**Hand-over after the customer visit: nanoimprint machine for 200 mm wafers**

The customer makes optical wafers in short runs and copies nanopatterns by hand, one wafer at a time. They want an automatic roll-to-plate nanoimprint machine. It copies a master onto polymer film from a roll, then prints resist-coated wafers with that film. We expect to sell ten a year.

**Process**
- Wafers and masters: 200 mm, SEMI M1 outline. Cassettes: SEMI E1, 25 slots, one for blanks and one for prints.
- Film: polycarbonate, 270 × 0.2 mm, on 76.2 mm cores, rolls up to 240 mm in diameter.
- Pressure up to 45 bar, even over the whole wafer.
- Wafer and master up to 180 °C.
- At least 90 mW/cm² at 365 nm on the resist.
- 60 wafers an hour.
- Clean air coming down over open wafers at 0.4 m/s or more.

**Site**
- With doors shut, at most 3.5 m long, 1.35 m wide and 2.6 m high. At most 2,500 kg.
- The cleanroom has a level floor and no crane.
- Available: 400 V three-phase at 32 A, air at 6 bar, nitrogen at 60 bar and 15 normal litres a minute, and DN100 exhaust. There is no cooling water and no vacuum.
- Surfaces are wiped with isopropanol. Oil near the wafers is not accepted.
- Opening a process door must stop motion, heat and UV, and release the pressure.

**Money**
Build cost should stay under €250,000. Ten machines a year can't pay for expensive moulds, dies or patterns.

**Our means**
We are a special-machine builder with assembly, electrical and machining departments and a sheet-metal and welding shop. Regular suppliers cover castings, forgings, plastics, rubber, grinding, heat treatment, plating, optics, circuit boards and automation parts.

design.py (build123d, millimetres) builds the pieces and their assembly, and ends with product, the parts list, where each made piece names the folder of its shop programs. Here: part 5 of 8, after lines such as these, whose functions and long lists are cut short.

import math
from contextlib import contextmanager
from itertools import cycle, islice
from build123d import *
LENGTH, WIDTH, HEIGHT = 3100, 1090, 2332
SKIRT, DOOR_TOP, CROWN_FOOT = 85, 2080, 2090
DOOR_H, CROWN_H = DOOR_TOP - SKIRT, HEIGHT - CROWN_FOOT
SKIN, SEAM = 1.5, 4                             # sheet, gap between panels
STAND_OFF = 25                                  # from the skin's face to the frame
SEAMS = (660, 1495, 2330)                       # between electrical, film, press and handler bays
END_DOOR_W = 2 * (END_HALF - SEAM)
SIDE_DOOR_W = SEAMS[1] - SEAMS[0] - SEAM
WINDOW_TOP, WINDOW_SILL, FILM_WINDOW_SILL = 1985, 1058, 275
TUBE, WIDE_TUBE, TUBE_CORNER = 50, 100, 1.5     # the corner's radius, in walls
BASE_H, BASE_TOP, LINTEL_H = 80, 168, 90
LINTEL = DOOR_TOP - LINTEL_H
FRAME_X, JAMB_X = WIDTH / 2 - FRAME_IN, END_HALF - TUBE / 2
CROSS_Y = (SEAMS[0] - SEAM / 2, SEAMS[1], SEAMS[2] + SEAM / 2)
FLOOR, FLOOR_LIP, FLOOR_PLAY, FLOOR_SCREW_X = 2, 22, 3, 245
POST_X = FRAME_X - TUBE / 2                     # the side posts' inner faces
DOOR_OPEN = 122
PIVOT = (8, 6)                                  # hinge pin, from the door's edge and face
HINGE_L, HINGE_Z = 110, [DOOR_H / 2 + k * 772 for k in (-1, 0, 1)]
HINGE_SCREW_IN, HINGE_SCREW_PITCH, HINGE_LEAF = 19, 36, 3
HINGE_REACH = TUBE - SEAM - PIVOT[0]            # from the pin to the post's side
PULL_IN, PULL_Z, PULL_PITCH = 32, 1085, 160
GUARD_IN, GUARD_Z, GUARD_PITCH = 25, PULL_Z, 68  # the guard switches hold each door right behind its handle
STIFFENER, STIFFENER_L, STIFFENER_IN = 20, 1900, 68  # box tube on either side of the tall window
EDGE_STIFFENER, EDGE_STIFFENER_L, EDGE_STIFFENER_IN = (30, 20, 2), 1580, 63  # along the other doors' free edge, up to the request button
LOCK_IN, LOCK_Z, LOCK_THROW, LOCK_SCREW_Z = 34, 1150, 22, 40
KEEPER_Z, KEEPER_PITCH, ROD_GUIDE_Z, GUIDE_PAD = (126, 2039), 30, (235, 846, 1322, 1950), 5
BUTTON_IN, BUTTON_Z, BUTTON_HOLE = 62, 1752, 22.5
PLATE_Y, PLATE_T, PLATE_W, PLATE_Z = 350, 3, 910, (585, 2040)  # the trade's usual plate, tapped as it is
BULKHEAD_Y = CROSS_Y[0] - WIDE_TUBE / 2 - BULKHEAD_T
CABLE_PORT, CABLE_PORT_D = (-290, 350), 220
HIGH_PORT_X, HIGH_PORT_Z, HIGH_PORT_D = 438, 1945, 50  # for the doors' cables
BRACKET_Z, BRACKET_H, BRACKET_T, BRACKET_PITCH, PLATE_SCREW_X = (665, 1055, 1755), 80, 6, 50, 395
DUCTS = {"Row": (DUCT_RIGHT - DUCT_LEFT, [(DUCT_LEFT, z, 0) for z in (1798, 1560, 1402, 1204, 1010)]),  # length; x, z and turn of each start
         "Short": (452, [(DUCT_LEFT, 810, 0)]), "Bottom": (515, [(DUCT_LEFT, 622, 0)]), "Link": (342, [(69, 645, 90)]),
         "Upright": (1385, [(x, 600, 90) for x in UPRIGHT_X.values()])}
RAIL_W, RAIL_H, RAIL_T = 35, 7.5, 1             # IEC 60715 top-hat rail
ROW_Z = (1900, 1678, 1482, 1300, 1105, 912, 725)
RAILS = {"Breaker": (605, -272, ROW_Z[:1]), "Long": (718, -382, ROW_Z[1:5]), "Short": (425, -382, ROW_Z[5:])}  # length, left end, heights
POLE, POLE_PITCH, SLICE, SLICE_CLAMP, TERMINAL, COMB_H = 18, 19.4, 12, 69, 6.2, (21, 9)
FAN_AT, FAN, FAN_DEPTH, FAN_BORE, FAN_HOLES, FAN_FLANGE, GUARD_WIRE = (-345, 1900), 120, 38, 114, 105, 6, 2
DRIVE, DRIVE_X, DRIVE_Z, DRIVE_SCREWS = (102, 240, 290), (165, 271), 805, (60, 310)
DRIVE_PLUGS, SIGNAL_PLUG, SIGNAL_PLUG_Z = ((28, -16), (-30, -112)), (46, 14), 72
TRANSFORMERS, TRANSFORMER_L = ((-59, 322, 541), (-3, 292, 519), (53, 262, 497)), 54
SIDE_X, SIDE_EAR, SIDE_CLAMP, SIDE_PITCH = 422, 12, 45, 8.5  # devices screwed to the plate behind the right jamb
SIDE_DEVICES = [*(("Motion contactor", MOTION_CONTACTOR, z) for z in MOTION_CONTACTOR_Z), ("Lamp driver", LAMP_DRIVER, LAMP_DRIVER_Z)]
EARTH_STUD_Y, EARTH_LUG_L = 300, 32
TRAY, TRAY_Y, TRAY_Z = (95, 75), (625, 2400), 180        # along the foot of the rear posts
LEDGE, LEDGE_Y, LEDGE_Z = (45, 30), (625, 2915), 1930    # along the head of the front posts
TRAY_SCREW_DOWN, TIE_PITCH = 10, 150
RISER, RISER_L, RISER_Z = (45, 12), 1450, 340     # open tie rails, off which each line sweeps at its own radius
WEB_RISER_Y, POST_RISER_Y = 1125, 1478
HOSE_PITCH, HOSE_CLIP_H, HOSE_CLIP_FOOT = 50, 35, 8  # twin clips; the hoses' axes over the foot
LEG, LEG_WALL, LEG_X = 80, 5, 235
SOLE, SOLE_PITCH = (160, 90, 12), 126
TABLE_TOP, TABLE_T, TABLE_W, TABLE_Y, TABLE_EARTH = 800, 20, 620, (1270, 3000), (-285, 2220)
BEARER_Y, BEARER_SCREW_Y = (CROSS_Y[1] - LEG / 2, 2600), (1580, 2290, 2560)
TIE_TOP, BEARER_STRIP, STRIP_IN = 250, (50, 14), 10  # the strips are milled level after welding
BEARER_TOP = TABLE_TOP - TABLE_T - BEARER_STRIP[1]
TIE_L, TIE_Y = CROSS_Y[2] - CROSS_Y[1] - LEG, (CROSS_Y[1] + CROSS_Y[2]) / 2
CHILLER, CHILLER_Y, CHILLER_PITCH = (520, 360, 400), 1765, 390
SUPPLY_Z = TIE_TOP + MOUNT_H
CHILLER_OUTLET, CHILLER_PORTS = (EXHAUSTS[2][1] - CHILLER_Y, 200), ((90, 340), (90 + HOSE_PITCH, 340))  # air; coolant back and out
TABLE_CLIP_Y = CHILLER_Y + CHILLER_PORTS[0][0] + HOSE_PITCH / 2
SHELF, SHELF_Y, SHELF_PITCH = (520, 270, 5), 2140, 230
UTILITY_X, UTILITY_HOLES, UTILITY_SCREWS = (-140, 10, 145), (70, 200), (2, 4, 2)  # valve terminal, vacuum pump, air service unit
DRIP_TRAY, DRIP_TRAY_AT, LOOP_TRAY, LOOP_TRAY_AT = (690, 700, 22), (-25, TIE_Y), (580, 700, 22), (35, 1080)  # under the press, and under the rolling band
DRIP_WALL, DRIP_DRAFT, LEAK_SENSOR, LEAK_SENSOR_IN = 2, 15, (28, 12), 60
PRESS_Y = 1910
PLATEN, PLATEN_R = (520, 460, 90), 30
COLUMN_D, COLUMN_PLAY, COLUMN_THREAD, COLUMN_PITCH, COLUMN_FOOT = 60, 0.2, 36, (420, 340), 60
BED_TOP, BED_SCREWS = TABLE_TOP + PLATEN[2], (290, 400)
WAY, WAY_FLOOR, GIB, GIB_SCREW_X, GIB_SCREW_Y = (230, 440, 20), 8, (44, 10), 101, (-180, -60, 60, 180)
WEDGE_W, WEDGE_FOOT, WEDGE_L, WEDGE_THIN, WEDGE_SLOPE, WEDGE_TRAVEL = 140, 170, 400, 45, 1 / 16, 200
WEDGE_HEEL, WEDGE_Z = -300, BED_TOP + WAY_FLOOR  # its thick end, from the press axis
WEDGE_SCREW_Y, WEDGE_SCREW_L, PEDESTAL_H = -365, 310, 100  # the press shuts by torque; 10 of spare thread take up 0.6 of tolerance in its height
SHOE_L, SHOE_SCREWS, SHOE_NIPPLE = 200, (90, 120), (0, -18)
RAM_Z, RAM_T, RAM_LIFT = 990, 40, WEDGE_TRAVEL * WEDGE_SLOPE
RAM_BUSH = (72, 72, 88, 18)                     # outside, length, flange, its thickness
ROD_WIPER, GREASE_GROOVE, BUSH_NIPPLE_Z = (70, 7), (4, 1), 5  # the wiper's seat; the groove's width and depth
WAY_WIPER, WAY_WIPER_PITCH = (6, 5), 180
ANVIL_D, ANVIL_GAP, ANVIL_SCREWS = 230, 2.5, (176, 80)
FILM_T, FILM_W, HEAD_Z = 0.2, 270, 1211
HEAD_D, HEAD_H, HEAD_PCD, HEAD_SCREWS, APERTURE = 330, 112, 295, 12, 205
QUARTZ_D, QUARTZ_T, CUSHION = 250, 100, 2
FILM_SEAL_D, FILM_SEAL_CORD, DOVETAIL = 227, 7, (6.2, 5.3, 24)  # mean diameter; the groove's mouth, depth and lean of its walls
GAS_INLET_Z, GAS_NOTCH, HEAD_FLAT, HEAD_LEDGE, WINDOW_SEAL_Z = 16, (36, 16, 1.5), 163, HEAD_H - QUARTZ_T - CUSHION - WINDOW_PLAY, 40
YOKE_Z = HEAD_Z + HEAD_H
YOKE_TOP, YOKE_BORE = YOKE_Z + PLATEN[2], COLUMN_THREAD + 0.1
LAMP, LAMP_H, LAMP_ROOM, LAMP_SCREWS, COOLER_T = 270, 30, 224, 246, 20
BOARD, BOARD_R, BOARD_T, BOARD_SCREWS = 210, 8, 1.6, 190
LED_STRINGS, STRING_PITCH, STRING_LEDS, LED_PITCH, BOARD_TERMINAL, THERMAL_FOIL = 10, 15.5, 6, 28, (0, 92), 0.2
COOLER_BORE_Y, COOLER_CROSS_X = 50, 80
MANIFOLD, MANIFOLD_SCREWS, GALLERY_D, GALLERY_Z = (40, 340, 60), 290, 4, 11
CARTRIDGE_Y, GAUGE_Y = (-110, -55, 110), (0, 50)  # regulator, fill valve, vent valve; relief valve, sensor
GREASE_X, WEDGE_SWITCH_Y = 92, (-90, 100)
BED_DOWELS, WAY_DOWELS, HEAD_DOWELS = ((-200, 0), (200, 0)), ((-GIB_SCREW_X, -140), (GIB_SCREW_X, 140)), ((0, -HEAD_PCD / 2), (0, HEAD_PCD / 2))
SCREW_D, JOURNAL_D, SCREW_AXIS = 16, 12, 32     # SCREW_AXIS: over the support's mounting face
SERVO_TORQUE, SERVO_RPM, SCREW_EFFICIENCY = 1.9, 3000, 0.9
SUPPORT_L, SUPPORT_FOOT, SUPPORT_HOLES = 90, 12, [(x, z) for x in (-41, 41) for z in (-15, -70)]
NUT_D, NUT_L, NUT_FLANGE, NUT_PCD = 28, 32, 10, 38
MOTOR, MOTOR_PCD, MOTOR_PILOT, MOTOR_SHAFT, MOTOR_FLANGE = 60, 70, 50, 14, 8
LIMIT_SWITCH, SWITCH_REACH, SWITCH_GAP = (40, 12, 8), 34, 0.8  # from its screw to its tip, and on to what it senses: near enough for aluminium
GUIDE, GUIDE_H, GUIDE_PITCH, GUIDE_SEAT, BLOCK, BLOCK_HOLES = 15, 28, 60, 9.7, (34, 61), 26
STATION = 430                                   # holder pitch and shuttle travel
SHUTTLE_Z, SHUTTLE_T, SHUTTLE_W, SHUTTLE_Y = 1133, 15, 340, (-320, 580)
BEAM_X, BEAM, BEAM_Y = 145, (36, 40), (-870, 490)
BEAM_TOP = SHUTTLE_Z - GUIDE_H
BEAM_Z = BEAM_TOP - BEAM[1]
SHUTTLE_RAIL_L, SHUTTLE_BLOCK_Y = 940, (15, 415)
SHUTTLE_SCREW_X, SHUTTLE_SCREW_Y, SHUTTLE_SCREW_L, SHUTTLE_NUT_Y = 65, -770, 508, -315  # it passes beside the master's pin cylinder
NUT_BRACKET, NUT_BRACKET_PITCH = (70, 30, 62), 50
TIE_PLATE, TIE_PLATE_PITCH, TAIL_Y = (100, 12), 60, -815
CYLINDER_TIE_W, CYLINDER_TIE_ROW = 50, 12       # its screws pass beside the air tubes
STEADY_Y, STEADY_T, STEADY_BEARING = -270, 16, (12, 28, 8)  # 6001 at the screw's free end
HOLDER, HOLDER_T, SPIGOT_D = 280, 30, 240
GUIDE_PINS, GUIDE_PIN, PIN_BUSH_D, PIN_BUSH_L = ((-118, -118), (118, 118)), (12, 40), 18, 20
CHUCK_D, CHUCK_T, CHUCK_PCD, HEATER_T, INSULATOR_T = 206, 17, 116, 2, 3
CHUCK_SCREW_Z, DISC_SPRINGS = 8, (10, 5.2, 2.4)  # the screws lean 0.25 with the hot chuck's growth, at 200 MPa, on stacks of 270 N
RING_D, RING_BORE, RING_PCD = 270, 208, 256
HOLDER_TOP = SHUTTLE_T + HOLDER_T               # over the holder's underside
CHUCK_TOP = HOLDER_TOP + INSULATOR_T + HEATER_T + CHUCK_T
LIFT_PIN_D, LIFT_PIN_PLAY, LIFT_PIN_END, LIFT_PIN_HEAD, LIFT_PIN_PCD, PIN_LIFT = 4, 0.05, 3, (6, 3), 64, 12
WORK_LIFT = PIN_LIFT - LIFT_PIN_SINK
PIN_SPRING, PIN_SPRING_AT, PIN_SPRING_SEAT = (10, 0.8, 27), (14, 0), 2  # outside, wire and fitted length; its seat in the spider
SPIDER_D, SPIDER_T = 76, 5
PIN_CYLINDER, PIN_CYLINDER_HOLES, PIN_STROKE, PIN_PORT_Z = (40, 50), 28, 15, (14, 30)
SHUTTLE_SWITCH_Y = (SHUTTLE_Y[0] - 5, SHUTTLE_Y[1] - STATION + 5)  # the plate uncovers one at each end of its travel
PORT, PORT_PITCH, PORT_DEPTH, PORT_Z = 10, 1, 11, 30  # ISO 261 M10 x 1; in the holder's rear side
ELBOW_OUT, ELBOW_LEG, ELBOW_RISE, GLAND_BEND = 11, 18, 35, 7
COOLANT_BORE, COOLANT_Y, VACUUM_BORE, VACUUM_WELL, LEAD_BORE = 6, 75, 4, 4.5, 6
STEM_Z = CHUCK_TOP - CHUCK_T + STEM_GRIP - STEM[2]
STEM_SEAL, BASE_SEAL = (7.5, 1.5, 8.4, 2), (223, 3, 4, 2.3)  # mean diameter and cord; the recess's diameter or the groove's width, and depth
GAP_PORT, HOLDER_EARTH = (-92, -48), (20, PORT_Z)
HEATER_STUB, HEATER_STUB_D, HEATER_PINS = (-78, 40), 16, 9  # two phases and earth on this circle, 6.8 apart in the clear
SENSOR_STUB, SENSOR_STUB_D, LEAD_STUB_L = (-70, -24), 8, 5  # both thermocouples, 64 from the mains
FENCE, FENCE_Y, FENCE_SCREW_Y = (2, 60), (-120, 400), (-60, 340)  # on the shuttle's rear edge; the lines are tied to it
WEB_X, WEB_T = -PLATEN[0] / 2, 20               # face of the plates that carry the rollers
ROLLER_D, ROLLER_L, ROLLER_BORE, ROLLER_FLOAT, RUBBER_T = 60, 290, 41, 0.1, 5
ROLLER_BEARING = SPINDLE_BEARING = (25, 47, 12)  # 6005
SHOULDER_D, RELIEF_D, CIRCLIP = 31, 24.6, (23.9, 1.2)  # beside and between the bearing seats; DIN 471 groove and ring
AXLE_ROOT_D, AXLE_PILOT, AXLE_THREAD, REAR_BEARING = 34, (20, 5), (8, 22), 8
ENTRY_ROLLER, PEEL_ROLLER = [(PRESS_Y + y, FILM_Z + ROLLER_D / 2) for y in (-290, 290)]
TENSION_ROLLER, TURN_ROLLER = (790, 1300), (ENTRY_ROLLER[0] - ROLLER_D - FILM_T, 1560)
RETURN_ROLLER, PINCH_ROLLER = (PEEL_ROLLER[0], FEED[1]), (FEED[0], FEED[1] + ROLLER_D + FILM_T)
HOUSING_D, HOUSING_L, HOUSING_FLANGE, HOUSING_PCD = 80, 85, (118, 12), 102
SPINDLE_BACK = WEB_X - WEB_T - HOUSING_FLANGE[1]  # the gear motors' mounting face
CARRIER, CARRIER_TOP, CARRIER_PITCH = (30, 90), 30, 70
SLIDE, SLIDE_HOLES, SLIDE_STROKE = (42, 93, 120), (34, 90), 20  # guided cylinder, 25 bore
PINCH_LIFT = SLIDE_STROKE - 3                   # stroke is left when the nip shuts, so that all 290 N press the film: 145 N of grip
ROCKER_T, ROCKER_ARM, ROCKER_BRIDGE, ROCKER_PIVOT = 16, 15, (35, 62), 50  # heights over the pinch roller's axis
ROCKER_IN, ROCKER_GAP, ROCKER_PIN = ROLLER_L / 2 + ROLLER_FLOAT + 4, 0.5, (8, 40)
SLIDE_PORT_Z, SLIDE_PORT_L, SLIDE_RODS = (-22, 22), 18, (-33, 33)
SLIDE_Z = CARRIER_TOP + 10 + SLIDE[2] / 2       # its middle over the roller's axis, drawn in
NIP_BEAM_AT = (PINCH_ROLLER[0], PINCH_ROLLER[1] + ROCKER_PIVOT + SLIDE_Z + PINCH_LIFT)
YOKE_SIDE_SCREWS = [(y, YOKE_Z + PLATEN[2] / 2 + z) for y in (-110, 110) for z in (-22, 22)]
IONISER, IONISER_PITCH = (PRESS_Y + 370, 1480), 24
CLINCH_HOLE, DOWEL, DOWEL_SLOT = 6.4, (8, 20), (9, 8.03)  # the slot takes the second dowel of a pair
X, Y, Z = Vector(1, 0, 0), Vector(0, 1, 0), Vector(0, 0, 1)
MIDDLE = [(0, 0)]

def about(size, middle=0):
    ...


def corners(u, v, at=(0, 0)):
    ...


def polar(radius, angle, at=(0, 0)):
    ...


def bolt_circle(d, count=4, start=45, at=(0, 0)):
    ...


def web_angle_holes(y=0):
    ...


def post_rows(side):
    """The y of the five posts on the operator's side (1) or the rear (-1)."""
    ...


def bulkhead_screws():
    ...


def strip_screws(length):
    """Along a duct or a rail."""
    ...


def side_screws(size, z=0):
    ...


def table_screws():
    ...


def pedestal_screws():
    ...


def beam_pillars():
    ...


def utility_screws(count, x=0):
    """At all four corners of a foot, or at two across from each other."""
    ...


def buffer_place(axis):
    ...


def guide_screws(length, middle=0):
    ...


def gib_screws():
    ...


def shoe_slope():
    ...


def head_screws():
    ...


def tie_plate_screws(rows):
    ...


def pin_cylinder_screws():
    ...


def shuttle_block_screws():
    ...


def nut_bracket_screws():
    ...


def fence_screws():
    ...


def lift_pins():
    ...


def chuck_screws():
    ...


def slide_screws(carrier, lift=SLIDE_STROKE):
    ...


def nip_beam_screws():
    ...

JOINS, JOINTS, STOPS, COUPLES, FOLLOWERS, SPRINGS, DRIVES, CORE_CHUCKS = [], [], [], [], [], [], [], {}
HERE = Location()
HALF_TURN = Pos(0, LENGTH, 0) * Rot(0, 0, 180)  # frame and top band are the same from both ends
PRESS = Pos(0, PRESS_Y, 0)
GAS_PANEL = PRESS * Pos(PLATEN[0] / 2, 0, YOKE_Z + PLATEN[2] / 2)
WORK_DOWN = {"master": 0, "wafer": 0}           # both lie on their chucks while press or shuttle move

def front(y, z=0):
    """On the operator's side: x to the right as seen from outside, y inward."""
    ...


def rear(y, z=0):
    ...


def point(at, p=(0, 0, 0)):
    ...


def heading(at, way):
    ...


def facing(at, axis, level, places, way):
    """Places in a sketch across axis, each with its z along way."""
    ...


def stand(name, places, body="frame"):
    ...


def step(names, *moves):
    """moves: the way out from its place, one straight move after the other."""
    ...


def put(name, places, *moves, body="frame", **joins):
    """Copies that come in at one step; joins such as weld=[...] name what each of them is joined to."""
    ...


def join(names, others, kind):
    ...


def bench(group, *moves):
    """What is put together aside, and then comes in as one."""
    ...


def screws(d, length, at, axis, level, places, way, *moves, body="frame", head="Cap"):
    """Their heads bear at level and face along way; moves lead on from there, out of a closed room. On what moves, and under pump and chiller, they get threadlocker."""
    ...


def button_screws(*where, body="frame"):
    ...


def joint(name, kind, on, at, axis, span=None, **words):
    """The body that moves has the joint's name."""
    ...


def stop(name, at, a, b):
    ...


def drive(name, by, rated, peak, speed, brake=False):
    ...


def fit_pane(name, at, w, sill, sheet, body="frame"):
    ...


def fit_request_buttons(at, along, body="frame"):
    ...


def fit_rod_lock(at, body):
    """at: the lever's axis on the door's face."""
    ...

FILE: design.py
def fit_door(body, name, shut, w, swing, post, pane=None, buttons=(), opened=0, lap=TUBE - SEAM):
    """shut: its lower left corner when shut; lap: how far it then covers the post on its free side. Clean air bleeds out through the gap at its foot."""
    pin = shut * Pos(*PIVOT, 0)
    at = pin * Rot(0, 0, -opened) * Pos(-PIVOT[0], -PIVOT[1], 0)
    inward, rod_lock = heading(at, Y) * 40, name == "Electrical door"
    if rod_lock:
        for z in KEEPER_Z:
            keeper = shut * Pos(w - LOCK_IN, 0, z - SKIRT)
            put("Keeper", keeper, heading(shut, -Y) * 40)
            button_screws(5, 16, keeper, "y", 15, [(0, v) for v in about(KEEPER_PITCH)], -Y)
    else:
        switch = shut * Pos(w - lap + GUARD_IN - SEAM / 2, STAND_OFF, GUARD_Z - SKIRT) * Rot(0, 0, 180)
        put("End door seal" if w == END_DOOR_W else "Side door seal", shut, -inward, glue=[post])
        latch = put("Guard switch", switch, -inward)
        button_screws(4, 10, switch, "y", 3, [(0, z) for z in about(GUARD_PITCH)], Y)
        put("Post grommet", facing(switch, "y", -TUBE, MIDDLE, -Y), heading(shut, Y) * (LEDGE[0] + 15), heading(shut, -X) * 70, Z * HEIGHT, snap=[post])
    with bench(body, heading(shut, -Y) * 150):
        door = put(name, at, body=body)
        for z in HINGE_Z:
            leaves = step(stand("Hinge frame leaf", pin * Pos(0, 0, z)) + stand("Hinge door leaf", at * Pos(*PIVOT, z), body), inward)
            join(leaves[1:], door, "weld")
        if rod_lock:
            put("Guide pad", [at * Pos(w - LOCK_IN, SKIN, z - SKIRT) for z in ROD_GUIDE_Z], inward, body=body, weld=door)
            fit_rod_lock(at * Pos(w - LOCK_IN, 0, LOCK_Z - SKIRT), body)
        else:
            stop(body, 0, put("Guard target", at * Pos(w - GUARD_IN, SKIN, GUARD_Z - SKIRT), inward, body=body, glue=door), latch)
            handle = at * Pos(w - PULL_IN, 0, PULL_Z - SKIRT)
            put("Pull handle", handle, -inward, body=body)
            button_screws(5, 10, handle, "y", SKIN, [(0, z) for z in about(PULL_PITCH)], Y, body=body)
        if name == "Film door":
            put("Door stiffener", [at * Pos(u, SKIN, DOOR_H / 2) for u in (STIFFENER_IN, w - STIFFENER_IN)], inward, body=body, glue=door)
        elif not rod_lock:
            put("Edge stiffener", at * Pos(w - EDGE_STIFFENER_IN, SKIN, (DOOR_H - STIFFENER_L) / 2), inward, body=body, glue=door)
        if pane:
            fit_pane(pane[0], at, w, pane[1], door, body)
        if buttons:
            fit_request_buttons(at, buttons, body)
    button_screws(5, 10, pin, "x", HINGE_REACH + HINGE_LEAF, [(STAND_OFF - PIVOT[1] + HINGE_SCREW_IN, v) for z in HINGE_Z for v in about(HINGE_SCREW_PITCH, z)], X,
                  heading(pin, X) * (5 if w != END_DOOR_W else 400 if rod_lock else 500), heading(pin, Y) * (45 + LEDGE[0] * (w != END_DOOR_W)), Z * HEIGHT)
    # An open door swings freely; a shut one is held by its rod lock or its switch's magnet
    joint(body, "hinge", "frame", pin * Pos(0, 0, DOOR_H / 2), -Z, (-opened, swing - opened), holds_by="hand", **({"after": {"lock handle": 90}} if rod_lock else {}))


def fit_doors():
    end = Pos(-END_DOOR_W / 2, 0, SKIRT)
    fit_door("film door", "Film door", front(SEAMS[0] + SEAM / 2, SKIRT), SIDE_DOOR_W, 132, "Middle post-1", ("Film pane", FILM_WINDOW_SILL), lap=TUBE)
    fit_door("press door", "Press door", front(SEAMS[1] + SEAM / 2, SKIRT), SIDE_DOOR_W, 120, "Switch post-1", ("Press pane", WINDOW_SILL), (BUTTON_IN, SIDE_DOOR_W - BUTTON_IN))
    fit_door("cassette door", "Cassette door", HALF_TURN * end, END_DOOR_W, 132, "Switch jamb-1", ("Cassette pane", WINDOW_SILL))
    fit_door("rear press door", "Service door", rear(SEAMS[2] - SEAM / 2, SKIRT), SIDE_DOOR_W, 132, "Middle post-2", lap=TUBE)
    fit_door("rear film door", "Service door", rear(SEAMS[1] - SEAM / 2, SKIRT), SIDE_DOOR_W, 120, "Switch post-2")
    fit_door("electrical door", "Electrical door", end, END_DOOR_W, 132, "Lock jamb-1", opened=DOOR_OPEN)


PLATE = Pos(0, PLATE_Y, 0)


def run_of(left, pitch, count):
    return [left + pitch * (k + 0.5) for k in range(count)]


CIRCUITS = run_of(-361, 5 * TERMINAL, 13)  # three phases, neutral and earth each
RELAYS, GUIDED_RELAYS = run_of(142, 17.7, 7), run_of(101.5, 16.6, 5)  # the upper row's last relay is a guided one too
POWER_SUPPLIES = run_of(-376, 79, 3)
BANKS = [(row, run_of(left, SLICE, count)) for row, left, count in ((3, -33, 27), (4, -360, 6), (4, -273, 6), (4, -182, 24), (4, 151, 15), (5, -372, 9))]  # I/O slices, latched together
BANK_X = [(slices[0] + slices[-1]) / 2 for _, slices in BANKS]
REEL_SLICES = BANKS[4][1][4:6]
SIGNALS = run_of(44, 3 * TERMINAL, 3) + run_of(190, 3 * TERMINAL, 7)  # three terminals for each switch and button
DEVICES = (  # on each rail from the top: name and the middle of each copy
    {"Residual current breaker": [-228], "Three-pole breaker": run_of(-188, 3 * POLE_PITCH, 4), "Breaker": run_of(45, POLE_PITCH, 11)},
    {"Power supply": POWER_SUPPLIES[:2], "Motion supply": POWER_SUPPLIES[2:], "Soft contactor": run_of(-137, 55, 2), "Relay heat sink": run_of(-25, 56, 2), "Service socket": [116],
     "Relay socket": RELAYS, "Common terminal block": [300]},
    {"Terminal group": [x - TERMINAL for x in CIRCUITS], "Short terminal strip": [SIGNALS[1]], "Long terminal strip": [SIGNALS[6]],
     "Neutral terminal": [x + TERMINAL for x in CIRCUITS] + run_of(320.4, TERMINAL, 2), "Earth terminal": [x + 2 * TERMINAL for x in CIRCUITS], "Relay socket": GUIDED_RELAYS},
    {"Embedded PC": [-191], "Analogue terminal bank": [BANK_X[0]], "Bus terminal": [297]},
    {"Output terminal bank": BANK_X[1:3], "Digital terminal bank": [BANK_X[3]], "Motion terminal bank": [BANK_X[4]],
     "Bus terminal": [130], "Separation terminal": [-282, -192, 116, 144]},
    {"Input terminal bank": [BANK_X[5]], "Safety terminal": run_of(-263, 26, 5), "Bus terminal": [-127], "Fuse terminal group": run_of(-119.5, 40.3, 4)},
    {"Pressure terminal": run_of(-318, 26.3, 10), "Bus terminal": [-47], "Network switch": [3]})
BUSBARS = {"Three-pole breaker": "Comb busbar", "Breaker": "Branch busbar"}
DEVICE_ROWS = {"Three-pole breaker row": (0, "Three-pole breaker"), "Breaker row": (0, "Breaker"), "Long socket row": (1, "Relay socket"),  # rail and device of what comes coupled
               "Short socket row": (2, "Relay socket"), "Safety terminal row": (5, "Safety terminal"), "Fuse terminal row": (5, "Fuse terminal group"), "Pressure terminal row": (6, "Pressure terminal")}


def row_of(name):
    """Count and pitch of a row's devices."""
    rail, device = DEVICE_ROWS[name]
    along = DEVICES[rail][device]
    return len(along), along[1] - along[0]


def fit_mounting_plate():
    put("Mounting plate", PLATE * Pos(0, 0, PLATE_Z[0]))
    rails = []
    for name, (length, left, heights) in RAILS.items():
        for z in heights:
            rails += put(f"{name} rail", PLATE * Pos(left, 0, z), -Y * 30)
            button_screws(5, 10, PLATE * Pos(left, 0, z), "y", -RAIL_T, strip_screws(length), -Y)
    for name, (length, starts) in DUCTS.items():
        for x, z, turn in starts:
            fit_duct(name, PLATE * Pos(x, 0, z) * Rot(0, -turn, 0), length)
    coupled = {place: name for name, place in DEVICE_ROWS.items()}
    for k, (rail, z, row) in enumerate(zip(rails, ROW_Z, DEVICES)):
        for name, along in row.items():
            middle = PLATE * Pos(sum(along) / len(along), 0, z)
            if (k, name) in coupled:
                device = put(coupled[k, name], middle, -Y * 140, snap=[rail])
            for x in along:
                at = PLATE * Pos(x, 0, z)
                if (k, name) not in coupled:
                    device = put(name, at, -Y * 140, snap=[rail])
                if name == "Relay socket":
                    put("Relay" if x in RELAYS[:-1] else "Guided relay", at, -Y * 100, press=device)  # plugged in
                if name == "Relay heat sink":
                    put("Solid-state relay", at, -Y * 60, glue=device)  # comes screwed to its heat sink
            if name in BUSBARS:
                put(BUSBARS[name], middle, Z * 30, press=device)  # the breakers' terminal screws clamp its pins
    for name, size, z in SIDE_DEVICES:
        at = PLATE * Pos(SIDE_X, 0, z)
        put(name, at, -Y * 140)
        button_screws(4, 6, at, "y", -3, side_screws(size), -Y)
    fan = PLATE * Pos(FAN_AT[0], 0, FAN_AT[1])
    put("Bay fan", fan * Pos(0, PLATE_T, 0), Y * 100)
    put("Finger guard", fan, -Y * 100)
    put("Button screw M4x10", facing(fan, "y", -GUARD_WIRE, corners(FAN_HOLES, FAN_HOLES), -Y), -Y * 100)


def fit_electrical_bay():
    stud = Pos(-FRAME_X, EARTH_STUD_Y, BASE_TOP)
    put("Earth stud", stud, Z * 30, weld=["Base rail-2"])
    put("Earth lug", stud * Pos(0, 0, 4), Z * 30)
    put("Toothed washer", stud * Pos(0, 0, 5.5), Z * 30)
    put("Nut M8", stud * Pos(0, 0, 6.3), Z * 30)
    with bench("bulkhead", -Y * 20, X * 1100):
        wall = put("Bulkhead", Pos(0, BULKHEAD_Y, BASE_TOP + FLOOR))
        put("Port grommet", facing(HERE, "y", BULKHEAD_Y, [CABLE_PORT], -Y), -Y * 30, snap=wall)
        put("Bulkhead grommet", facing(HERE, "y", BULKHEAD_Y, [(x, HIGH_PORT_Z) for x in about(2 * HIGH_PORT_X)], -Y), -Y * 30, snap=wall)
    for side in (1, -1):
        put("Plate bracket", [Pos(side * FRAME_X, BULKHEAD_Y, z) * Rot(0, 90 - 90 * side, 0) for z in BRACKET_Z], X * side * 200)
        button_screws(5, 16, HERE, "y", BULKHEAD_Y - BRACKET_T, [p for p in bulkhead_screws() if p[0] * side > 0], -Y, X * side * 100)
    with bench("mounting plate", -Y * 3, Z * 1600):
        fit_mounting_plate()
    for side in (1, -1):
        put("Cap screw M6x12", facing(PLATE, "y", 0, [(side * PLATE_SCREW_X, z) for z in BRACKET_Z], -Y), -Y * 100, X * side * 200)
    for x in reversed(DRIVE_X):
        at = PLATE * Pos(x, 0, DRIVE_Z)
        case = step(stand("Servo drive", at) + stand("Servo drive front", at), -Y * 20, -X * 8, -Y * 400)
        join(case[1:], case[:1], "glue")  # comes clipped to its case
        put("Button screw M5x10", facing(at, "y", -3, corners(*DRIVE_SCREWS), -Y), -Y * 400)
        put("Drive plug", [at * Pos(u, 12 - DRIVE[1], z) for u, z in DRIVE_PLUGS], -Y * 200, press=case[1:])  # plugged in
        put("Signal plug", at * Pos(0, 8 - DRIVE[1], SIGNAL_PLUG_Z), -Y * 200, press=case[1:])  # plugged in
    put("Current transformer", [Pos(*p) for p in TRANSFORMERS], -Y * 400)  # each hangs on its conductor


WEB_RISER = Location(Plane((WEB_X - WEB_T, WEB_RISER_Y, RISER_Z), Z, Y))
POST_RISER = Location(Plane((-POST_X, POST_RISER_Y, RISER_Z), Z, -Y))


def fit_cable_ways():
    for name, side, size, span, z in (("Cable tray", -1, TRAY, TRAY_Y, TRAY_Z), ("Cable ledge", 1, LEDGE, LEDGE_Y, LEDGE_Z)):
        put(name, Pos(side * POST_X, span[0], z), -X * side * 2, Y * LENGTH)
        button_screws(5, 10, HERE, "x", side * (POST_X - SKIN), [(y, z + size[1] - TRAY_SCREW_DOWN) for y in post_rows(side) if span[0] < y < span[1]], -X * side)
    fit_riser(POST_RISER, Y * LENGTH)
    fit_tube_clip("Twin tube clip", Location(Plane((*web_angle_holes(CROSS_Y[2])[1], LINTEL), -Y, -Z)), -Z * 100, -Y * 150, X * 900)


def fit_duct(name, at, length):
    out = heading(at, -Y) * 250
    duct = put(f"{name} duct", at, out)
    put("Button screw M4x6", facing(at, "y", -2, strip_screws(length), -Y), out)
    put(f"{name} duct cover", at, out, snap=duct)


def fit_riser(at, *moves):
    out = heading(at, -Y) * 250
    put("Riser", at, out, *moves)
    put("Button screw M4x6", facing(at, "y", -2, strip_screws(RISER_L), -Y), out, *moves)


def fit_hose_clip(place):
    """On a face that looks to the rear."""
    at = Location(Plane(place, Y, -X))
    put("Hose clip", at, -X * 20)
    screws(6, 20, at, "z", HOSE_CLIP_FOOT, MIDDLE, Z, -X * 30)


def fit_tube_clip(name, at, *moves):
    put(name, at, heading(at, Z) * 20, *moves)
    screws(6, 12, at, "z", 2, MIDDLE, Z, *moves)


def fit_screw_drive(axis_name, screw_name, at, lead, nut_at):
    """The support, ball screw, coupling and motor of one axis, put together aside; nut_at is the nut's seat along the screw."""
    body, along = axis_name + " screw", heading(at, Z)
    unit = step(stand("Screw support", at) + stand("Support sleeve", at, body))
    pair = step(stand(f"{screw_name} screw", at, body) + stand(f"{screw_name} nut", at * Pos(0, 0, nut_at), axis_name), along * 80)
    join(pair[:1], unit[1:], "press")  # drawn against its shoulder by the unit's lock nut
    coupling = put("Coupling", at, -along * 80, body=body, clamp=pair[:1])
    flange = at * Pos(0, 0, -SUPPORT_L)
    motor = step(stand("Servo motor", flange) + stand("Servo shaft", flange, body), -along * 60)
    join(coupling, motor[1:], "clamp")
    screws(5, 16, flange, "z", -MOTOR_FLANGE, bolt_circle(MOTOR_PCD), -Z)
    joint(body, "hinge", "frame", at * Pos(0, 0, -15), Z)
    COUPLES.append({"follows": body, "drive": axis_name, "ratio": -360 / lead, "between": pair, "unit": True})
    thrust = SERVO_TORQUE * 2000 * math.pi * SCREW_EFFICIENCY / lead
    drive(axis_name, motor, int(thrust), int(3 * thrust), SERVO_RPM * lead / 60, True)
    return pair


def fit_guides(name, length, places, blocks, body):
    """Rails at places, and on each of them blocks at the given distances from its middle."""
    for at in places:
        put(name, at, heading(at, Z) * 30)
        screws(4, 16, at, "z", GUIDE_SEAT, [(0, y) for y in guide_screws(length)], Z)
        for y in sorted(blocks):
            put("Guide block", at * Pos(0, y, 0), heading(at, Y) * (length / 2 - y + BLOCK[1]), body=body)


def fit_dowels(at, places, way, piece):
    put("Dowel", facing(at, "z", -way.Z * DOWEL[1] / 2, places, way), way * 30, press=piece)


def fit_limit_switches(places, out, tip):
    """On a face that looks along out."""
    places = [Location(Plane(p, tip, out)) for p in places]
    put("Limit sensor", places, out * 20)
    put("Button screw M4x16", [at * Pos(0, 0, LIMIT_SWITCH[2]) for at in places], out * 20)


def screw_in(name, at, axis, level, places, way, body="frame"):
    return put(name, facing(at, axis, level, places, way), heading(at, way) * 30, body=body)


def fit_elbow(name, at, port, rise=ELBOW_RISE, body="frame"):
    """In a -x face; its line leaves so many degrees up from -y."""
    put(name, at * Location(Plane(port, (0, *polar(1, 180 - rise)), -X)), -X * 30, body=body)


def fit_stand():
    top = BEARER_TOP - LEG / 2
    bearers = put("Stand bearer", Pos(-LEG_X, BEARER_Y[0], top))
    tubes = put("Stand cross tube", [Pos(0, y, top) for y in CROSS_Y[1:]], X * 50, weld=bearers)
    bearers = bearers + put("Stand bearer", Pos(LEG_X, BEARER_Y[0], top), X * 50, weld=tubes)
    for x, bearer in zip((-LEG_X, LEG_X), bearers):
        put("Bearer strip", Pos(x, BEARER_Y[0], BEARER_TOP), Z * 50, weld=[bearer])
        legs = put("Stand leg", [Pos(x, y, BASE_TOP + SOLE[2]) for y in CROSS_Y[1:]], -Z * 50, weld=[bearer])
        put("Stand tie", Pos(x, TIE_Y, TIE_TOP - TUBE / 2), -Z * 100, weld=legs)
        for y, leg in zip(CROSS_Y[1:], legs):
            put("Sole plate", Pos(x, y, BASE_TOP), -Z * 50, weld=[leg])
    table = put("Table", PRESS * Pos(0, 0, TABLE_TOP), Z * 50)
    fit_dowels(PRESS * Pos(0, 0, TABLE_TOP), BED_DOWELS, Z, table)
    screws(10, 20, HERE, "z", TABLE_TOP - 11, table_screws(), Z)
    screws(6, 12, HERE, "z", TABLE_TOP, [TABLE_EARTH], Z)  # for the earth wire, whose lug isn't drawn


def fit_supplies():
    for name, size, place, floor in (("Drip tray", DRIP_TRAY, DRIP_TRAY_AT, "Floor pan-2"), ("Loop tray", LOOP_TRAY, LOOP_TRAY_AT, "Floor pan-1")):
        with bench(name.lower(), Z * 5, X * 900):
            at = Pos(*place, BASE_TOP + FLOOR)
            pan = put(name, at, rests=[floor])
            put("Leak sensor", at * Pos(LEAK_SENSOR_IN - size[0] / 2, 0, DRIP_WALL), Z * 30, glue=pan)
    chiller_feet, shelf_feet = corners(2 * LEG_X, CHILLER_PITCH, (0, CHILLER_Y)), corners(2 * LEG_X, SHELF_PITCH, (0, SHELF_Y))
    screw_in("Chiller mount", HERE, "z", TIE_TOP, chiller_feet, Z)
    screw_in("Shelf mount", HERE, "z", TIE_TOP, shelf_feet, Z)
    chiller = put("Chiller", Pos(0, CHILLER_Y, SUPPLY_Z), X * 900)
    put("Exhaust pipe", Pos(-CHILLER[0] / 2, CHILLER_Y + CHILLER_OUTLET[0], SUPPLY_Z + CHILLER_OUTLET[1]), -X * 33, -Z * 143, -X * 400, press=chiller)  # pushed in on its lip seal
    screws(6, 12, HERE, "z", SUPPLY_Z + 3, chiller_feet, Z)
    shelf = Pos(0, SHELF_Y, SUPPLY_Z)
    with bench("supply shelf", Z * 10, X * 900):
        put("Supply shelf", shelf)
        for name, x, count in zip(("Valve terminal", "Vacuum pump", "Air service unit"), UTILITY_X, UTILITY_SCREWS):
            put(name, shelf * Pos(x, 0, SHELF[2]), Z * 220)
            button_screws(5, 10, shelf, "z", SHELF[2] + 3, utility_screws(count, x), Z)
    screws(6, 12, HERE, "z", SUPPLY_Z + SHELF[2], shelf_feet, Z)
    fit_hose_clip((-TABLE_W / 2, TABLE_CLIP_Y, TABLE_TOP - TABLE_T / 2))
    fit_hose_clip((WEB_X - WEB_T, PRESS_Y, YOKE_Z + PLATEN[2] / 2))


def fit_press_bed():
    bed = put("Press bed", PRESS * Pos(0, 0, TABLE_TOP), Z * 50)
    fit_dowels(PRESS * Pos(0, 0, BED_TOP), WAY_DOWELS, Z, bed)
    screws(12, 40, PRESS, "z", TABLE_TOP - TABLE_T, corners(*BED_SCREWS), -Z)
    put("Wedge way", PRESS * Pos(0, 0, BED_TOP), Z * 50)
    wedge = put("Wedge", PRESS * Pos(0, WEDGE_HEEL, WEDGE_Z), Z * 50, body="wedge")
    put("Gib", [PRESS * Rot(0, 0, turn) * Pos(GIB_SCREW_X, 0, BED_TOP + WAY[2]) for turn in (0, 180)], Z * 120)
    gib_top = BED_TOP + WAY[2] + GIB[1]
    screws(8, 45, PRESS, "z", gib_top, gib_screws(), Z)
    screw_in("Grease nipple", PRESS, "z", gib_top, [(x, 0) for x in about(2 * GREASE_X)], Z)
    fit_limit_switches([(-WEDGE_W / 2 - SWITCH_GAP - SWITCH_REACH, PRESS_Y + y, gib_top) for y in WEDGE_SWITCH_Y], Z, X)
    screw_in("Wedge buffer", PRESS, "y", WEDGE_HEEL, [buffer_place((0, TABLE_TOP + PEDESTAL_H + SCREW_AXIS))], -Y, "wedge")
    put("Pedestal", PRESS * Pos(0, WEDGE_SCREW_Y, TABLE_TOP), Z * 220)
    screws(10, 35, HERE, "z", TABLE_TOP + 20, pedestal_screws(), Z)
    axis = PRESS * Location(Plane((0, WEDGE_SCREW_Y, TABLE_TOP + PEDESTAL_H + SCREW_AXIS), -X, Y))
    with bench("wedge drive", -Y * 400):
        fit_screw_drive("wedge", "Wedge", axis, 5, WEDGE_HEEL - WEDGE_SCREW_Y)
    screws(6, 25, axis, "y", SUPPORT_FOOT - SCREW_AXIS, SUPPORT_HOLES, Y)
    screws(5, 20, axis, "z", WEDGE_HEEL - WEDGE_SCREW_Y - NUT_FLANGE, bolt_circle(NUT_PCD), -Z, body="wedge")
    joint("wedge", "slide", "frame", PRESS * Pos(0, 0, WEDGE_Z), Y, (0, WEDGE_TRAVEL), after=WORK_DOWN)
    put("Press column", [PRESS * Pos(*p, BED_TOP) for p in corners(*COLUMN_PITCH)], Z * 200)
    ram = PRESS * Pos(0, 0, RAM_Z)
    with bench("ram", Z * 550):
        plate = put("Ram plate", ram, body="ram")
        for x, y in corners(*COLUMN_PITCH):
            at = ram * Pos(x, y, RAM_T) * Rot(0, 0, 180 * (x < 0))
            bush = put("Ram bush", at, Z * 70, body="ram", press=plate)
            put("Rod wiper", at * Pos(0, 0, RAM_BUSH[3] - ROD_WIPER[1]), Z * 20, body="ram", press=bush)
            screw_in("Grease nipple", at, "x", RAM_BUSH[2] / 2, [(0, BUSH_NIPPLE_Z)], X, "ram")
        shoe = put("Ram shoe", ram, -Z * 30, body="ram")
        put("Way wiper", [ram * Location(shoe_slope()) * Pos(0, y, 0) for y in about(WAY_WIPER_PITCH)], shoe_slope().z_dir * -20, body="ram", glue=shoe)
        screws(8, 45, ram, "z", RAM_T - 9, corners(*SHOE_SCREWS), Z, body="ram")
        screw_in("Grease nipple", ram, "x", WEDGE_W / 2, [SHOE_NIPPLE], X, "ram")
        anvil = put("Anvil", ram * Pos(0, 0, RAM_T), Z * 30, body="ram")
        screws(10, 45, ram, "z", 11, corners(*ANVIL_SCREWS), -Z, body="ram")
    joint("ram", "slide", "frame", ram, Z, (0, RAM_LIFT))
    FOLLOWERS.append({"joint": "ram", "between": shoe + wedge, "toward": -1})
    return anvil


def fit_holder(work, at, plate, anvil, rod):
    """For the master or the wafer; rod lifts its pins at its own station outside the press."""
    name = work.lower()
    body, lifter = f"{name} holder", f"{name} pins"
    put("Guide pin", [at * Pos(*p, 0) for p in GUIDE_PINS], Z * 30, body="shuttle", press=plate)
    with bench(body, Z * 80):
        base = put("Holder base", at, body=body)
        for bush, p in zip(("Holder bush", "Slotted holder bush"), GUIDE_PINS):
            put(bush, at * Pos(*p, SHUTTLE_T), Z * 40, body=body, press=base)
        screw_in("Port plug", at, "y", -HOLDER / 2, [(COOLANT_Y, PORT_Z)], -Y, body)
        button_screws(5, 10, at, "x", -HOLDER / 2, [HOLDER_EARTH], -X, body=body)  # for the earth core, whose lug isn't drawn
        link = {COOLANT_Y: 180} if work == "Master" else {-COOLANT_Y: 0}  # the hose between the holders runs level, 46 under the head
        for kind, y in (("Coolant", -COOLANT_Y), ("Vacuum", GAP_PORT[1]), ("Lead", SENSOR_STUB[1]), ("Vacuum", 0), ("Lead", HEATER_STUB[1]), ("Coolant", COOLANT_Y)):
            fit_elbow(f"{kind} elbow", at, (-HOLDER / 2, y, PORT_Z), link.get(y, ELBOW_RISE), body)
        put("Base seal", at * Pos(0, 0, HOLDER_TOP - BASE_SEAL[3] / 2), Z * 30, body=body)
        put("Stem seal", at * Pos(0, 0, HOLDER_TOP - STEM_SEAL[3] / 2), Z * 30, body=body)
        put("Insulator", at * Pos(0, 0, HOLDER_TOP), Z * 30, body=body)
        put("Chuck heater", at * Pos(0, 0, HOLDER_TOP + INSULATOR_T), Z * 30, body=body)
        with bench(body + " chuck", Z * 40):
            chuck = put("Chuck", at * Pos(0, 0, CHUCK_TOP - CHUCK_T), body=body)
            put("Vacuum stem", at * Pos(0, 0, STEM_Z), -Z * 30, body=body, press=chuck)
        put("Disc spring stack", [at * Pos(*p, CHUCK_SCREW_Z) for p in chuck_screws()], -Z * 20, body=body)
        screws(5, 50, at, "z", CHUCK_SCREW_Z, chuck_screws(), -Z, -Z * 10, body=body)
        put("Seal ring", at * Pos(0, 0, HOLDER_TOP), Z * 50, body=body)
        screws(5, 35, at, "z", SHUTTLE_T + 6, bolt_circle(RING_PCD), -Z, body=body)
        pins = put("Lift pin", [at * Pos(*p, 1) for p in lift_pins()], Z * 80, body=lifter)
        seat = at * Pos(*PIN_SPRING_AT, 1 + SPIDER_T - PIN_SPRING_SEAT)
        spring = put("Pin spring", seat, -Z * 40, body=body)
        spider = put("Pin spider", at * Pos(0, 0, 1), -Z * 20, body=lifter, press=pins)
    put(work, at * Pos(0, 0, CHUCK_TOP), Z * 20, body=name)
    joint(body, "slide", "shuttle", at * Pos(0, 0, SHUTTLE_T), Z, (0, RAM_LIFT - ANVIL_GAP))
    joint(lifter, "slide", body, at * Pos(0, 0, HOLDER_TOP), Z, (0, PIN_LIFT))
    joint(name, "slide", body, at * Pos(0, 0, CHUCK_TOP), Z, (0, WORK_LIFT), loose=True)  # it lies on the chuck, or on the pins
    stop(body, 0, base, plate)
    stop(lifter, 0, pins[:1], chuck)
    stop(lifter, PIN_LIFT, spider, base)
    SPRINGS.append({"copy": spring[0], "from": [body, point(seat, (0, 0, PIN_SPRING[2]))], "to": [lifter, point(seat)]})
    FOLLOWERS.extend({"joint": follower, "between": pair, "toward": -1} for follower, pair in ((body, base + anvil), (lifter, spider + rod)))


def fit_pin_cylinder(body, y):
    """Its check fittings keep the pins up while an open door has the air dumped."""
    at = PRESS * Pos(0, y, BEAM_Z)
    put("Cylinder tie plate", at, X * 500)
    screws(6, 25, at, "z", -TIE_PLATE[1], tie_plate_screws([CYLINDER_TIE_ROW]), -Z)
    cylinder = step(stand("Pin cylinder", at) + stand("Pin cylinder rod", at, body), Z * 100)
    screws(4, 60, at, "z", PIN_CYLINDER[1], pin_cylinder_screws(), Z)
    put("Cylinder sensor", at * Pos(0, PIN_CYLINDER[0] / 2, PIN_CYLINDER[1] / 2) * Rot(0, 0, 90), Y * 30, clamp=cylinder[:1])  # by its own grub screw
    joint(body, "slide", "frame", at * Pos(0, 0, 30), Z, (0, PIN_STROKE))
    drive(body, cylinder, 170, 188, 30)
    return cylinder[1:]

def fit_shuttle(anvil):
    under = BEAM_Z - TIE_PLATE[1]
    put("Beam pillar", [Pos(*p, TABLE_TOP) for p in beam_pillars()], Z * 400)
    screws(10, 40, HERE, "z", TABLE_TOP - TABLE_T, beam_pillars(), -Z)
    with bench("rear beam", Z * 400):
        put("Shuttle beam", PRESS * Pos(-BEAM_X, 0, BEAM_Z))
        fit_limit_switches([(-BEAM_X - BEAM[0] / 2, PRESS_Y + y, SHUTTLE_Z - SWITCH_GAP - SWITCH_REACH) for y in SHUTTLE_SWITCH_Y], -X, Z)
    put("Shuttle beam", PRESS * Pos(BEAM_X, 0, BEAM_Z), Z * 400)
    screws(10, 45, HERE, "z", BEAM_TOP - 11, beam_pillars(), Z)
    put("Drive tie plate", PRESS * Pos(0, TAIL_Y, BEAM_Z), X * 500)
    screws(6, 25, PRESS, "z", under, tie_plate_screws(about(TIE_PLATE_PITCH, TAIL_Y)), -Z)
    rods = fit_pin_cylinder("master cylinder", -STATION), fit_pin_cylinder("pin cylinder", STATION)
    fit_guides("Shuttle rail", SHUTTLE_RAIL_L, [PRESS * Pos(x, 0, BEAM_TOP) for x in (-BEAM_X, BEAM_X)], SHUTTLE_BLOCK_Y, "shuttle")
    axis = PRESS * Location(Plane((SHUTTLE_SCREW_X, SHUTTLE_SCREW_Y, BEAM_Z + SCREW_AXIS), -X, Y))
    with bench("shuttle drive", Z * 400):
        screw = fit_screw_drive("shuttle", "Shuttle", axis, 10, SHUTTLE_NUT_Y - SHUTTLE_SCREW_Y)[:1]
        put("Nut bracket", PRESS * Pos(SHUTTLE_SCREW_X, SHUTTLE_NUT_Y, SHUTTLE_Z), Y * 100, body="shuttle")
        screws(5, 20, axis, "z", SHUTTLE_NUT_Y - SHUTTLE_SCREW_Y - NUT_FLANGE, bolt_circle(NUT_PCD), -Z, body="shuttle")
        for name, y, way in (("Long buffer", 0, -Y), ("Short buffer", NUT_BRACKET[1], Y)):
            screw_in(name, PRESS, "y", SHUTTLE_NUT_Y + y, [buffer_place((SHUTTLE_SCREW_X, BEAM_Z + SCREW_AXIS))], way, "shuttle")
        seat = axis * Pos(0, 0, STEADY_Y - SHUTTLE_SCREW_Y)
        rings = step(stand("Steady bearing inner ring", seat, "shuttle screw") + stand("Steady bearing outer ring", seat), Y * 30)
        join(rings[:1], screw, "press")
    screws(6, 25, axis, "y", SUPPORT_FOOT - SCREW_AXIS, SUPPORT_HOLES, Y)
    put("Screw steady", PRESS * Pos(0, STEADY_Y, BEAM_Z), Y * 9, -Z * 60, X * 500, press=rings[1:])
    screws(6, 25, PRESS, "z", under, [(x, STEADY_Y + STEADY_T / 2) for x in (-BEAM_X, BEAM_X)], -Z)
    deck = PRESS * Pos(0, 0, SHUTTLE_Z)
    plate = put("Shuttle plate", deck, Z * 400, body="shuttle")
    screws(4, 16, deck, "z", SHUTTLE_T - 5, shuttle_block_screws(), Z, body="shuttle")
    screws(6, 20, deck, "z", SHUTTLE_T - 7, nut_bracket_screws(), Z, body="shuttle")
    joint("shuttle", "slide", "frame", PRESS * Pos(BEAM_X, SHUTTLE_BLOCK_Y[0], BEAM_TOP + GUIDE), Y, (-STATION, 0), after=WORK_DOWN)
    for work, y, rod in zip(("Master", "Wafer"), (0, STATION), rods):
        fit_holder(work, deck * Pos(0, y, 0), plate, anvil, rod)
    put("Line fence", deck * Pos(-SHUTTLE_W / 2, 0, 0), Z * 400, body="shuttle")
    button_screws(5, 10, deck, "x", -SHUTTLE_W / 2 - FENCE[0], fence_screws(), -X, body="shuttle")


def fit_press_head():
    head, top = PRESS * Pos(0, 0, HEAD_Z), PRESS * Pos(0, 0, YOKE_TOP)
    with bench("press head", Z * 300):
        body = put("Pressure head", head)
        put("Window seal", head * Pos(0, 0, WINDOW_SEAL_Z), Z * 60, press=body)  # lies in its groove
        put("Quartz window", head * Pos(0, 0, HEAD_H - CUSHION - QUARTZ_T), Z * 90)
        cushion = put("Window cushion", head * Pos(0, 0, HEAD_H - CUSHION), Z * 20)
        fit_dowels(head * Pos(0, 0, HEAD_H), HEAD_DOWELS, Z, body)
        put("Press yoke", PRESS * Pos(0, 0, YOKE_Z), Z * 30)
        screws(10, 120, head, "z", 13, head_screws(), -Z)
        put("Film seal", head * Pos(0, 0, DOVETAIL[1] - FILM_SEAL_CORD / 2), -Z * 20, snap=body)
        put("Gas fitting", facing(head, "x", HEAD_FLAT, [(0, GAS_INLET_Z)], X), X * 150)
    put("Column washer", [top * Pos(*p, 0) for p in corners(*COLUMN_PITCH)], Z * 60)
    put("Nut M36", [top * Pos(*p, 5) for p in corners(*COLUMN_PITCH)], Z * 60)
    fit_tube_clip("Tube clip", PRESS * Location(Plane((0, -PLATEN[1] / 2, YOKE_Z + PLATEN[2] / 2), -Z, -Y)))
    put("Reflector", PRESS * Pos(0, 0, YOKE_Z), Z * 100, rests=cushion)
    put("Lamp frame", top, Z * 60)
    put("Lead elbow", top * Location(Plane((0, -LAMP / 2, LAMP_H / 2), -X, -Y)), -Y * 30)
    with bench("lamp", Z * 60):
        cooler = top * Pos(0, 0, LAMP_H)
        put("Lamp cooler", cooler)
        screw_in("Port plug", cooler, "y", -LAMP / 2, [(COOLER_CROSS_X, COOLER_T / 2)], -Y)
        for y in (COOLER_BORE_Y, -COOLER_BORE_Y):
            fit_elbow("Coolant elbow", cooler, (-LAMP / 2, y, COOLER_T / 2), 90)
        put("Thermal foil", cooler * Rot(180, 0, 0), -Z * 20)
        put("LED board", cooler * Rot(180, 0, 0) * Pos(0, 0, THERMAL_FOIL), -Z * 20)
        button_screws(4, 10, cooler, "z", -THERMAL_FOIL - BOARD_T, corners(BOARD_SCREWS, BOARD_SCREWS), -Z)
    screws(6, 60, top, "z", LAMP_H + COOLER_T, corners(LAMP_SCREWS, LAMP_SCREWS), Z)
    with bench("gas panel", X * 80):
        middle, end, half = (size / 2 for size in MANIFOLD)
        put("Gas manifold", GAS_PANEL)
        for name, y in zip(("Gas regulator", "Fill valve", "Vent valve", "Relief valve", "Pressure sensor"), CARTRIDGE_Y + GAUGE_Y):
            put(name, GAS_PANEL * Pos(middle, y, half), Z * 140)
        screw_in("Gas filter", GAS_PANEL, "z", -half, [(middle, CARTRIDGE_Y[0])], -Z)
        screw_in("Gas fitting", GAS_PANEL, "z", -half, [(middle, GAUGE_Y[0])], -Z)
        screw_in("Gas fitting", GAS_PANEL, "y", end, [(middle, GALLERY_Z)], Y)
        for side in (-1, 1):
            screw_in("Port plug", GAS_PANEL, "y", side * end, [(middle, -side * GALLERY_Z)], Y * side)
    screws(8, 55, GAS_PANEL, "x", MANIFOLD[0], [(y, 0) for y in about(MANIFOLD_SCREWS)], X)


def crosswise(at):
    """On a roller's axis, in the middle of the film, with z along the machine's x."""
    return Location(Plane((0, *at), Y, X))


def fit_bearing(kind, at, way, inner_body, outer_body, housing):
    rings = step(stand(f"{kind} bearing inner ring", at, inner_body) + stand(f"{kind} bearing outer ring", at, outer_body), way * 30)
    join(rings[1:], housing, "press")
    return rings[:1]


def fit_end_washer(at, body, gap=0):
    put("End washer", at * Pos(0, 0, ROLLER_L / 2 + gap), X * 20, body=body)
    screws(8, 20, at, "z", ROLLER_L / 2 + gap + 4, MIDDLE, Z, body=body)


def fit_roller(body, at, axle, on="frame", name="Guide roller"):
    with bench(body, X * (ROLLER_L + 20)):
        roller = put(name, at, body=body)
        rings = [fit_bearing("Roller", at * Pos(0, 0, z), way, on, body, roller)[0] for z, way in ((-ROLLER_L / 2, -X), (ROLLER_L / 2 - ROLLER_BEARING[2], X))]
    join(rings, axle, "press")
    joint(body, "hinge", on, at, Z)


def fit_idler(body, place, name="Guide roller", weighed=False):
    at = crosswise(place)
    with bench(body + " unit", X * 900):
        axle = put("Carrier axle" if weighed else "Roller axle", at)
        if weighed:
            put("Tension cell", at * Pos(0, 0, WEB_X), -X * 40)
        fit_roller(body, at, axle, name=name)
        fit_end_washer(at, "frame", ROLLER_FLOAT)
    screws(12, 40, at, "z", WEB_X - WEB_T, MIDDLE, -Z)


def fit_slide(body, middle, carrier, lift):
    """A guided cylinder over middle, with the carrier on its yoke."""
    cylinder = step(stand("Guided cylinder", middle * Pos(0, 0, SLIDE_Z + lift)) + stand("Guided cylinder yoke", middle * Pos(0, 0, SLIDE_Z), body))
    joint(body, "slide", "frame", middle * Pos(0, 0, SLIDE_Z), Z, (0, lift))
    drive(body, cylinder, 220, 290, 40)
    put("Cylinder sensor", middle * Pos(SLIDE[0] / 2, SLIDE_RODS[0], SLIDE_Z + lift), X * 30, clamp=cylinder[:1])  # by its own grub screw
    carrier = put(carrier, middle, -Z * 30, body=body)
    screws(6, 25, middle, "z", CARRIER_TOP - 15, [(0, y) for y in about(CARRIER_PITCH)], -Z, body=body)
    return carrier


def fit_peel_roller():
    """It lifts, with the film standing, to start the crack at the wafer's edge; it bears the film's tension only."""
    at, middle = crosswise(PEEL_ROLLER), Pos(WEB_X + SLIDE[0] / 2, *PEEL_ROLLER)
    with bench("peel unit", X * 900):
        fit_slide("peel", middle, "Roller carrier", SLIDE_STROKE)
        axle = put("Carrier axle", at, X * 30, body="peel")
        screws(12, 40, middle, "x", 13 - CARRIER[0] / 2, MIDDLE, -X, body="peel")
        fit_roller("peel roller", at, axle, "peel")
        fit_end_washer(at, "peel", ROLLER_FLOAT)
    screws(6, 60, HERE, "x", WEB_X + SLIDE[0], slide_screws(PEEL_ROLLER), X)


def fit_pinch_roller():
    at, pivot = crosswise(PINCH_ROLLER), (PINCH_ROLLER[0], PINCH_ROLLER[1] + ROCKER_PIVOT)
    put("Nip beam", Pos(WEB_X, *NIP_BEAM_AT), X * 500)
    screws(10, 40, HERE, "x", WEB_X - WEB_T, nip_beam_screws(), -X)
    with bench("pinch unit", X * 900):
        clevis = fit_slide("pinch", Pos(0, *pivot), "Rocker clevis", PINCH_LIFT)
        swing = round(math.degrees(2 * ROCKER_GAP / CARRIER[0]), 1)
        joint("rocker", "hinge", "pinch", Pos(0, *pivot), Y, (-swing, swing), holds_by="load", after={"pinch": PINCH_LIFT})
        with bench("rocker", -Z * 40):
            axle = put("Pinch axle", at, body="rocker")
            fit_roller("pinch roller", at, axle, "rocker")
            put("End washer", at * Pos(0, 0, ROLLER_L / 2 + ROLLER_FLOAT), X * 20, body="rocker")
            rocker = put("Pinch rocker", Pos(0, *PINCH_ROLLER), Z * 60, body="rocker")
            for side in (-1, 1):
                screws(8, 30, at, "z", side * (ROCKER_IN + ROCKER_ARM), MIDDLE, Z * side, body="rocker")
        put("Rocker pin", facing(Pos(0, *pivot), "y", -ROCKER_PIN[1] / 2, MIDDLE, Y), Y * 50, body="pinch", press=clevis)
    screws(6, 60, HERE, "x", SLIDE[0] / 2, slide_screws(pivot, PINCH_LIFT), X)
    for end in (-swing, swing):
        stop("rocker", end, rocker, clevis)


def fit_spindle(body, place):
    at = crosswise(place)
    back = at * Pos(0, 0, SPINDLE_BACK)
    with bench(body + " spindle", -X * 500):
        housing = put("Spindle housing", back)
        rings = [fit_bearing("Spindle", back * Pos(0, 0, z), way, body, "frame", housing)[0] for z, way in ((REAR_BEARING, -X), (HOUSING_L - SPINDLE_BEARING[2], X))]
        spindle = put("Spindle", at, X * 150, body=body, press=rings)
        put("Circlip", back * Pos(0, 0, REAR_BEARING - CIRCLIP[1] - 0.05), -X * 60, body=body, snap=spindle)
        for key in ("Spindle key", "Hub key"):
            put(key, at, Y * 20, body=body, press=spindle)
    screws(8, 30, back, "z", 0, bolt_circle(HOUSING_PCD, start=0), -Z)
    name = "Feed motor" if body == "feed" else "Reel motor"
    motor = step(stand(name, back) + stand(f"{name} hub", back, body), -X * 50)
    join(motor[1:], spindle, "press")  # keyed, and gripped by the hollow shaft's own clamp
    screws(5, 16, back, "z", -MOTOR_FLANGE, bolt_circle(MOTOR_PCD), -Z)
    if body == "feed":
        with bench("feed roller", X * (ROLLER_L + 20)):
            roller = put("Feed roller", at, body=body)
            for turn, way in ((0, -X), (180, X)):
                put("Feed roller hub", at * Rot(turn, 0, 0) * Pos(0, 0, -ROLLER_L / 2), way * 60, body=body, press=roller)
            put("Feed roller cover", at, X * ROLLER_L, body=body, glue=roller)
    else:
        CORE_CHUCKS[body] = put("Core chuck", at, X * (ROLLER_L + 20), body=body)
    fit_end_washer(at, body)
    joint(body, "hinge", "frame", back * Pos(0, 0, HOUSING_L / 2), Z)
    drive(body, motor, 11, 30, 900, True)


def fit_head_rollers():
    put("Head web plate", PRESS * Pos(WEB_X, 0, YOKE_Z), -X * 100)
    screws(10, 35, PRESS, "x", WEB_X - WEB_T, YOKE_SIDE_SCREWS, -X)
    fit_idler("turn roller", TURN_ROLLER, "Relieved roller")
    fit_idler("entry roller", ENTRY_ROLLER)
    fit_idler("return roller", RETURN_ROLLER)
    put("Ioniser bar", Pos(WEB_X, *IONISER), X * 600)
    screws(6, 30, HERE, "x", WEB_X - WEB_T, [(IONISER[0], z) for z in about(IONISER_PITCH, IONISER[1])], -X)
    fit_peel_roller()
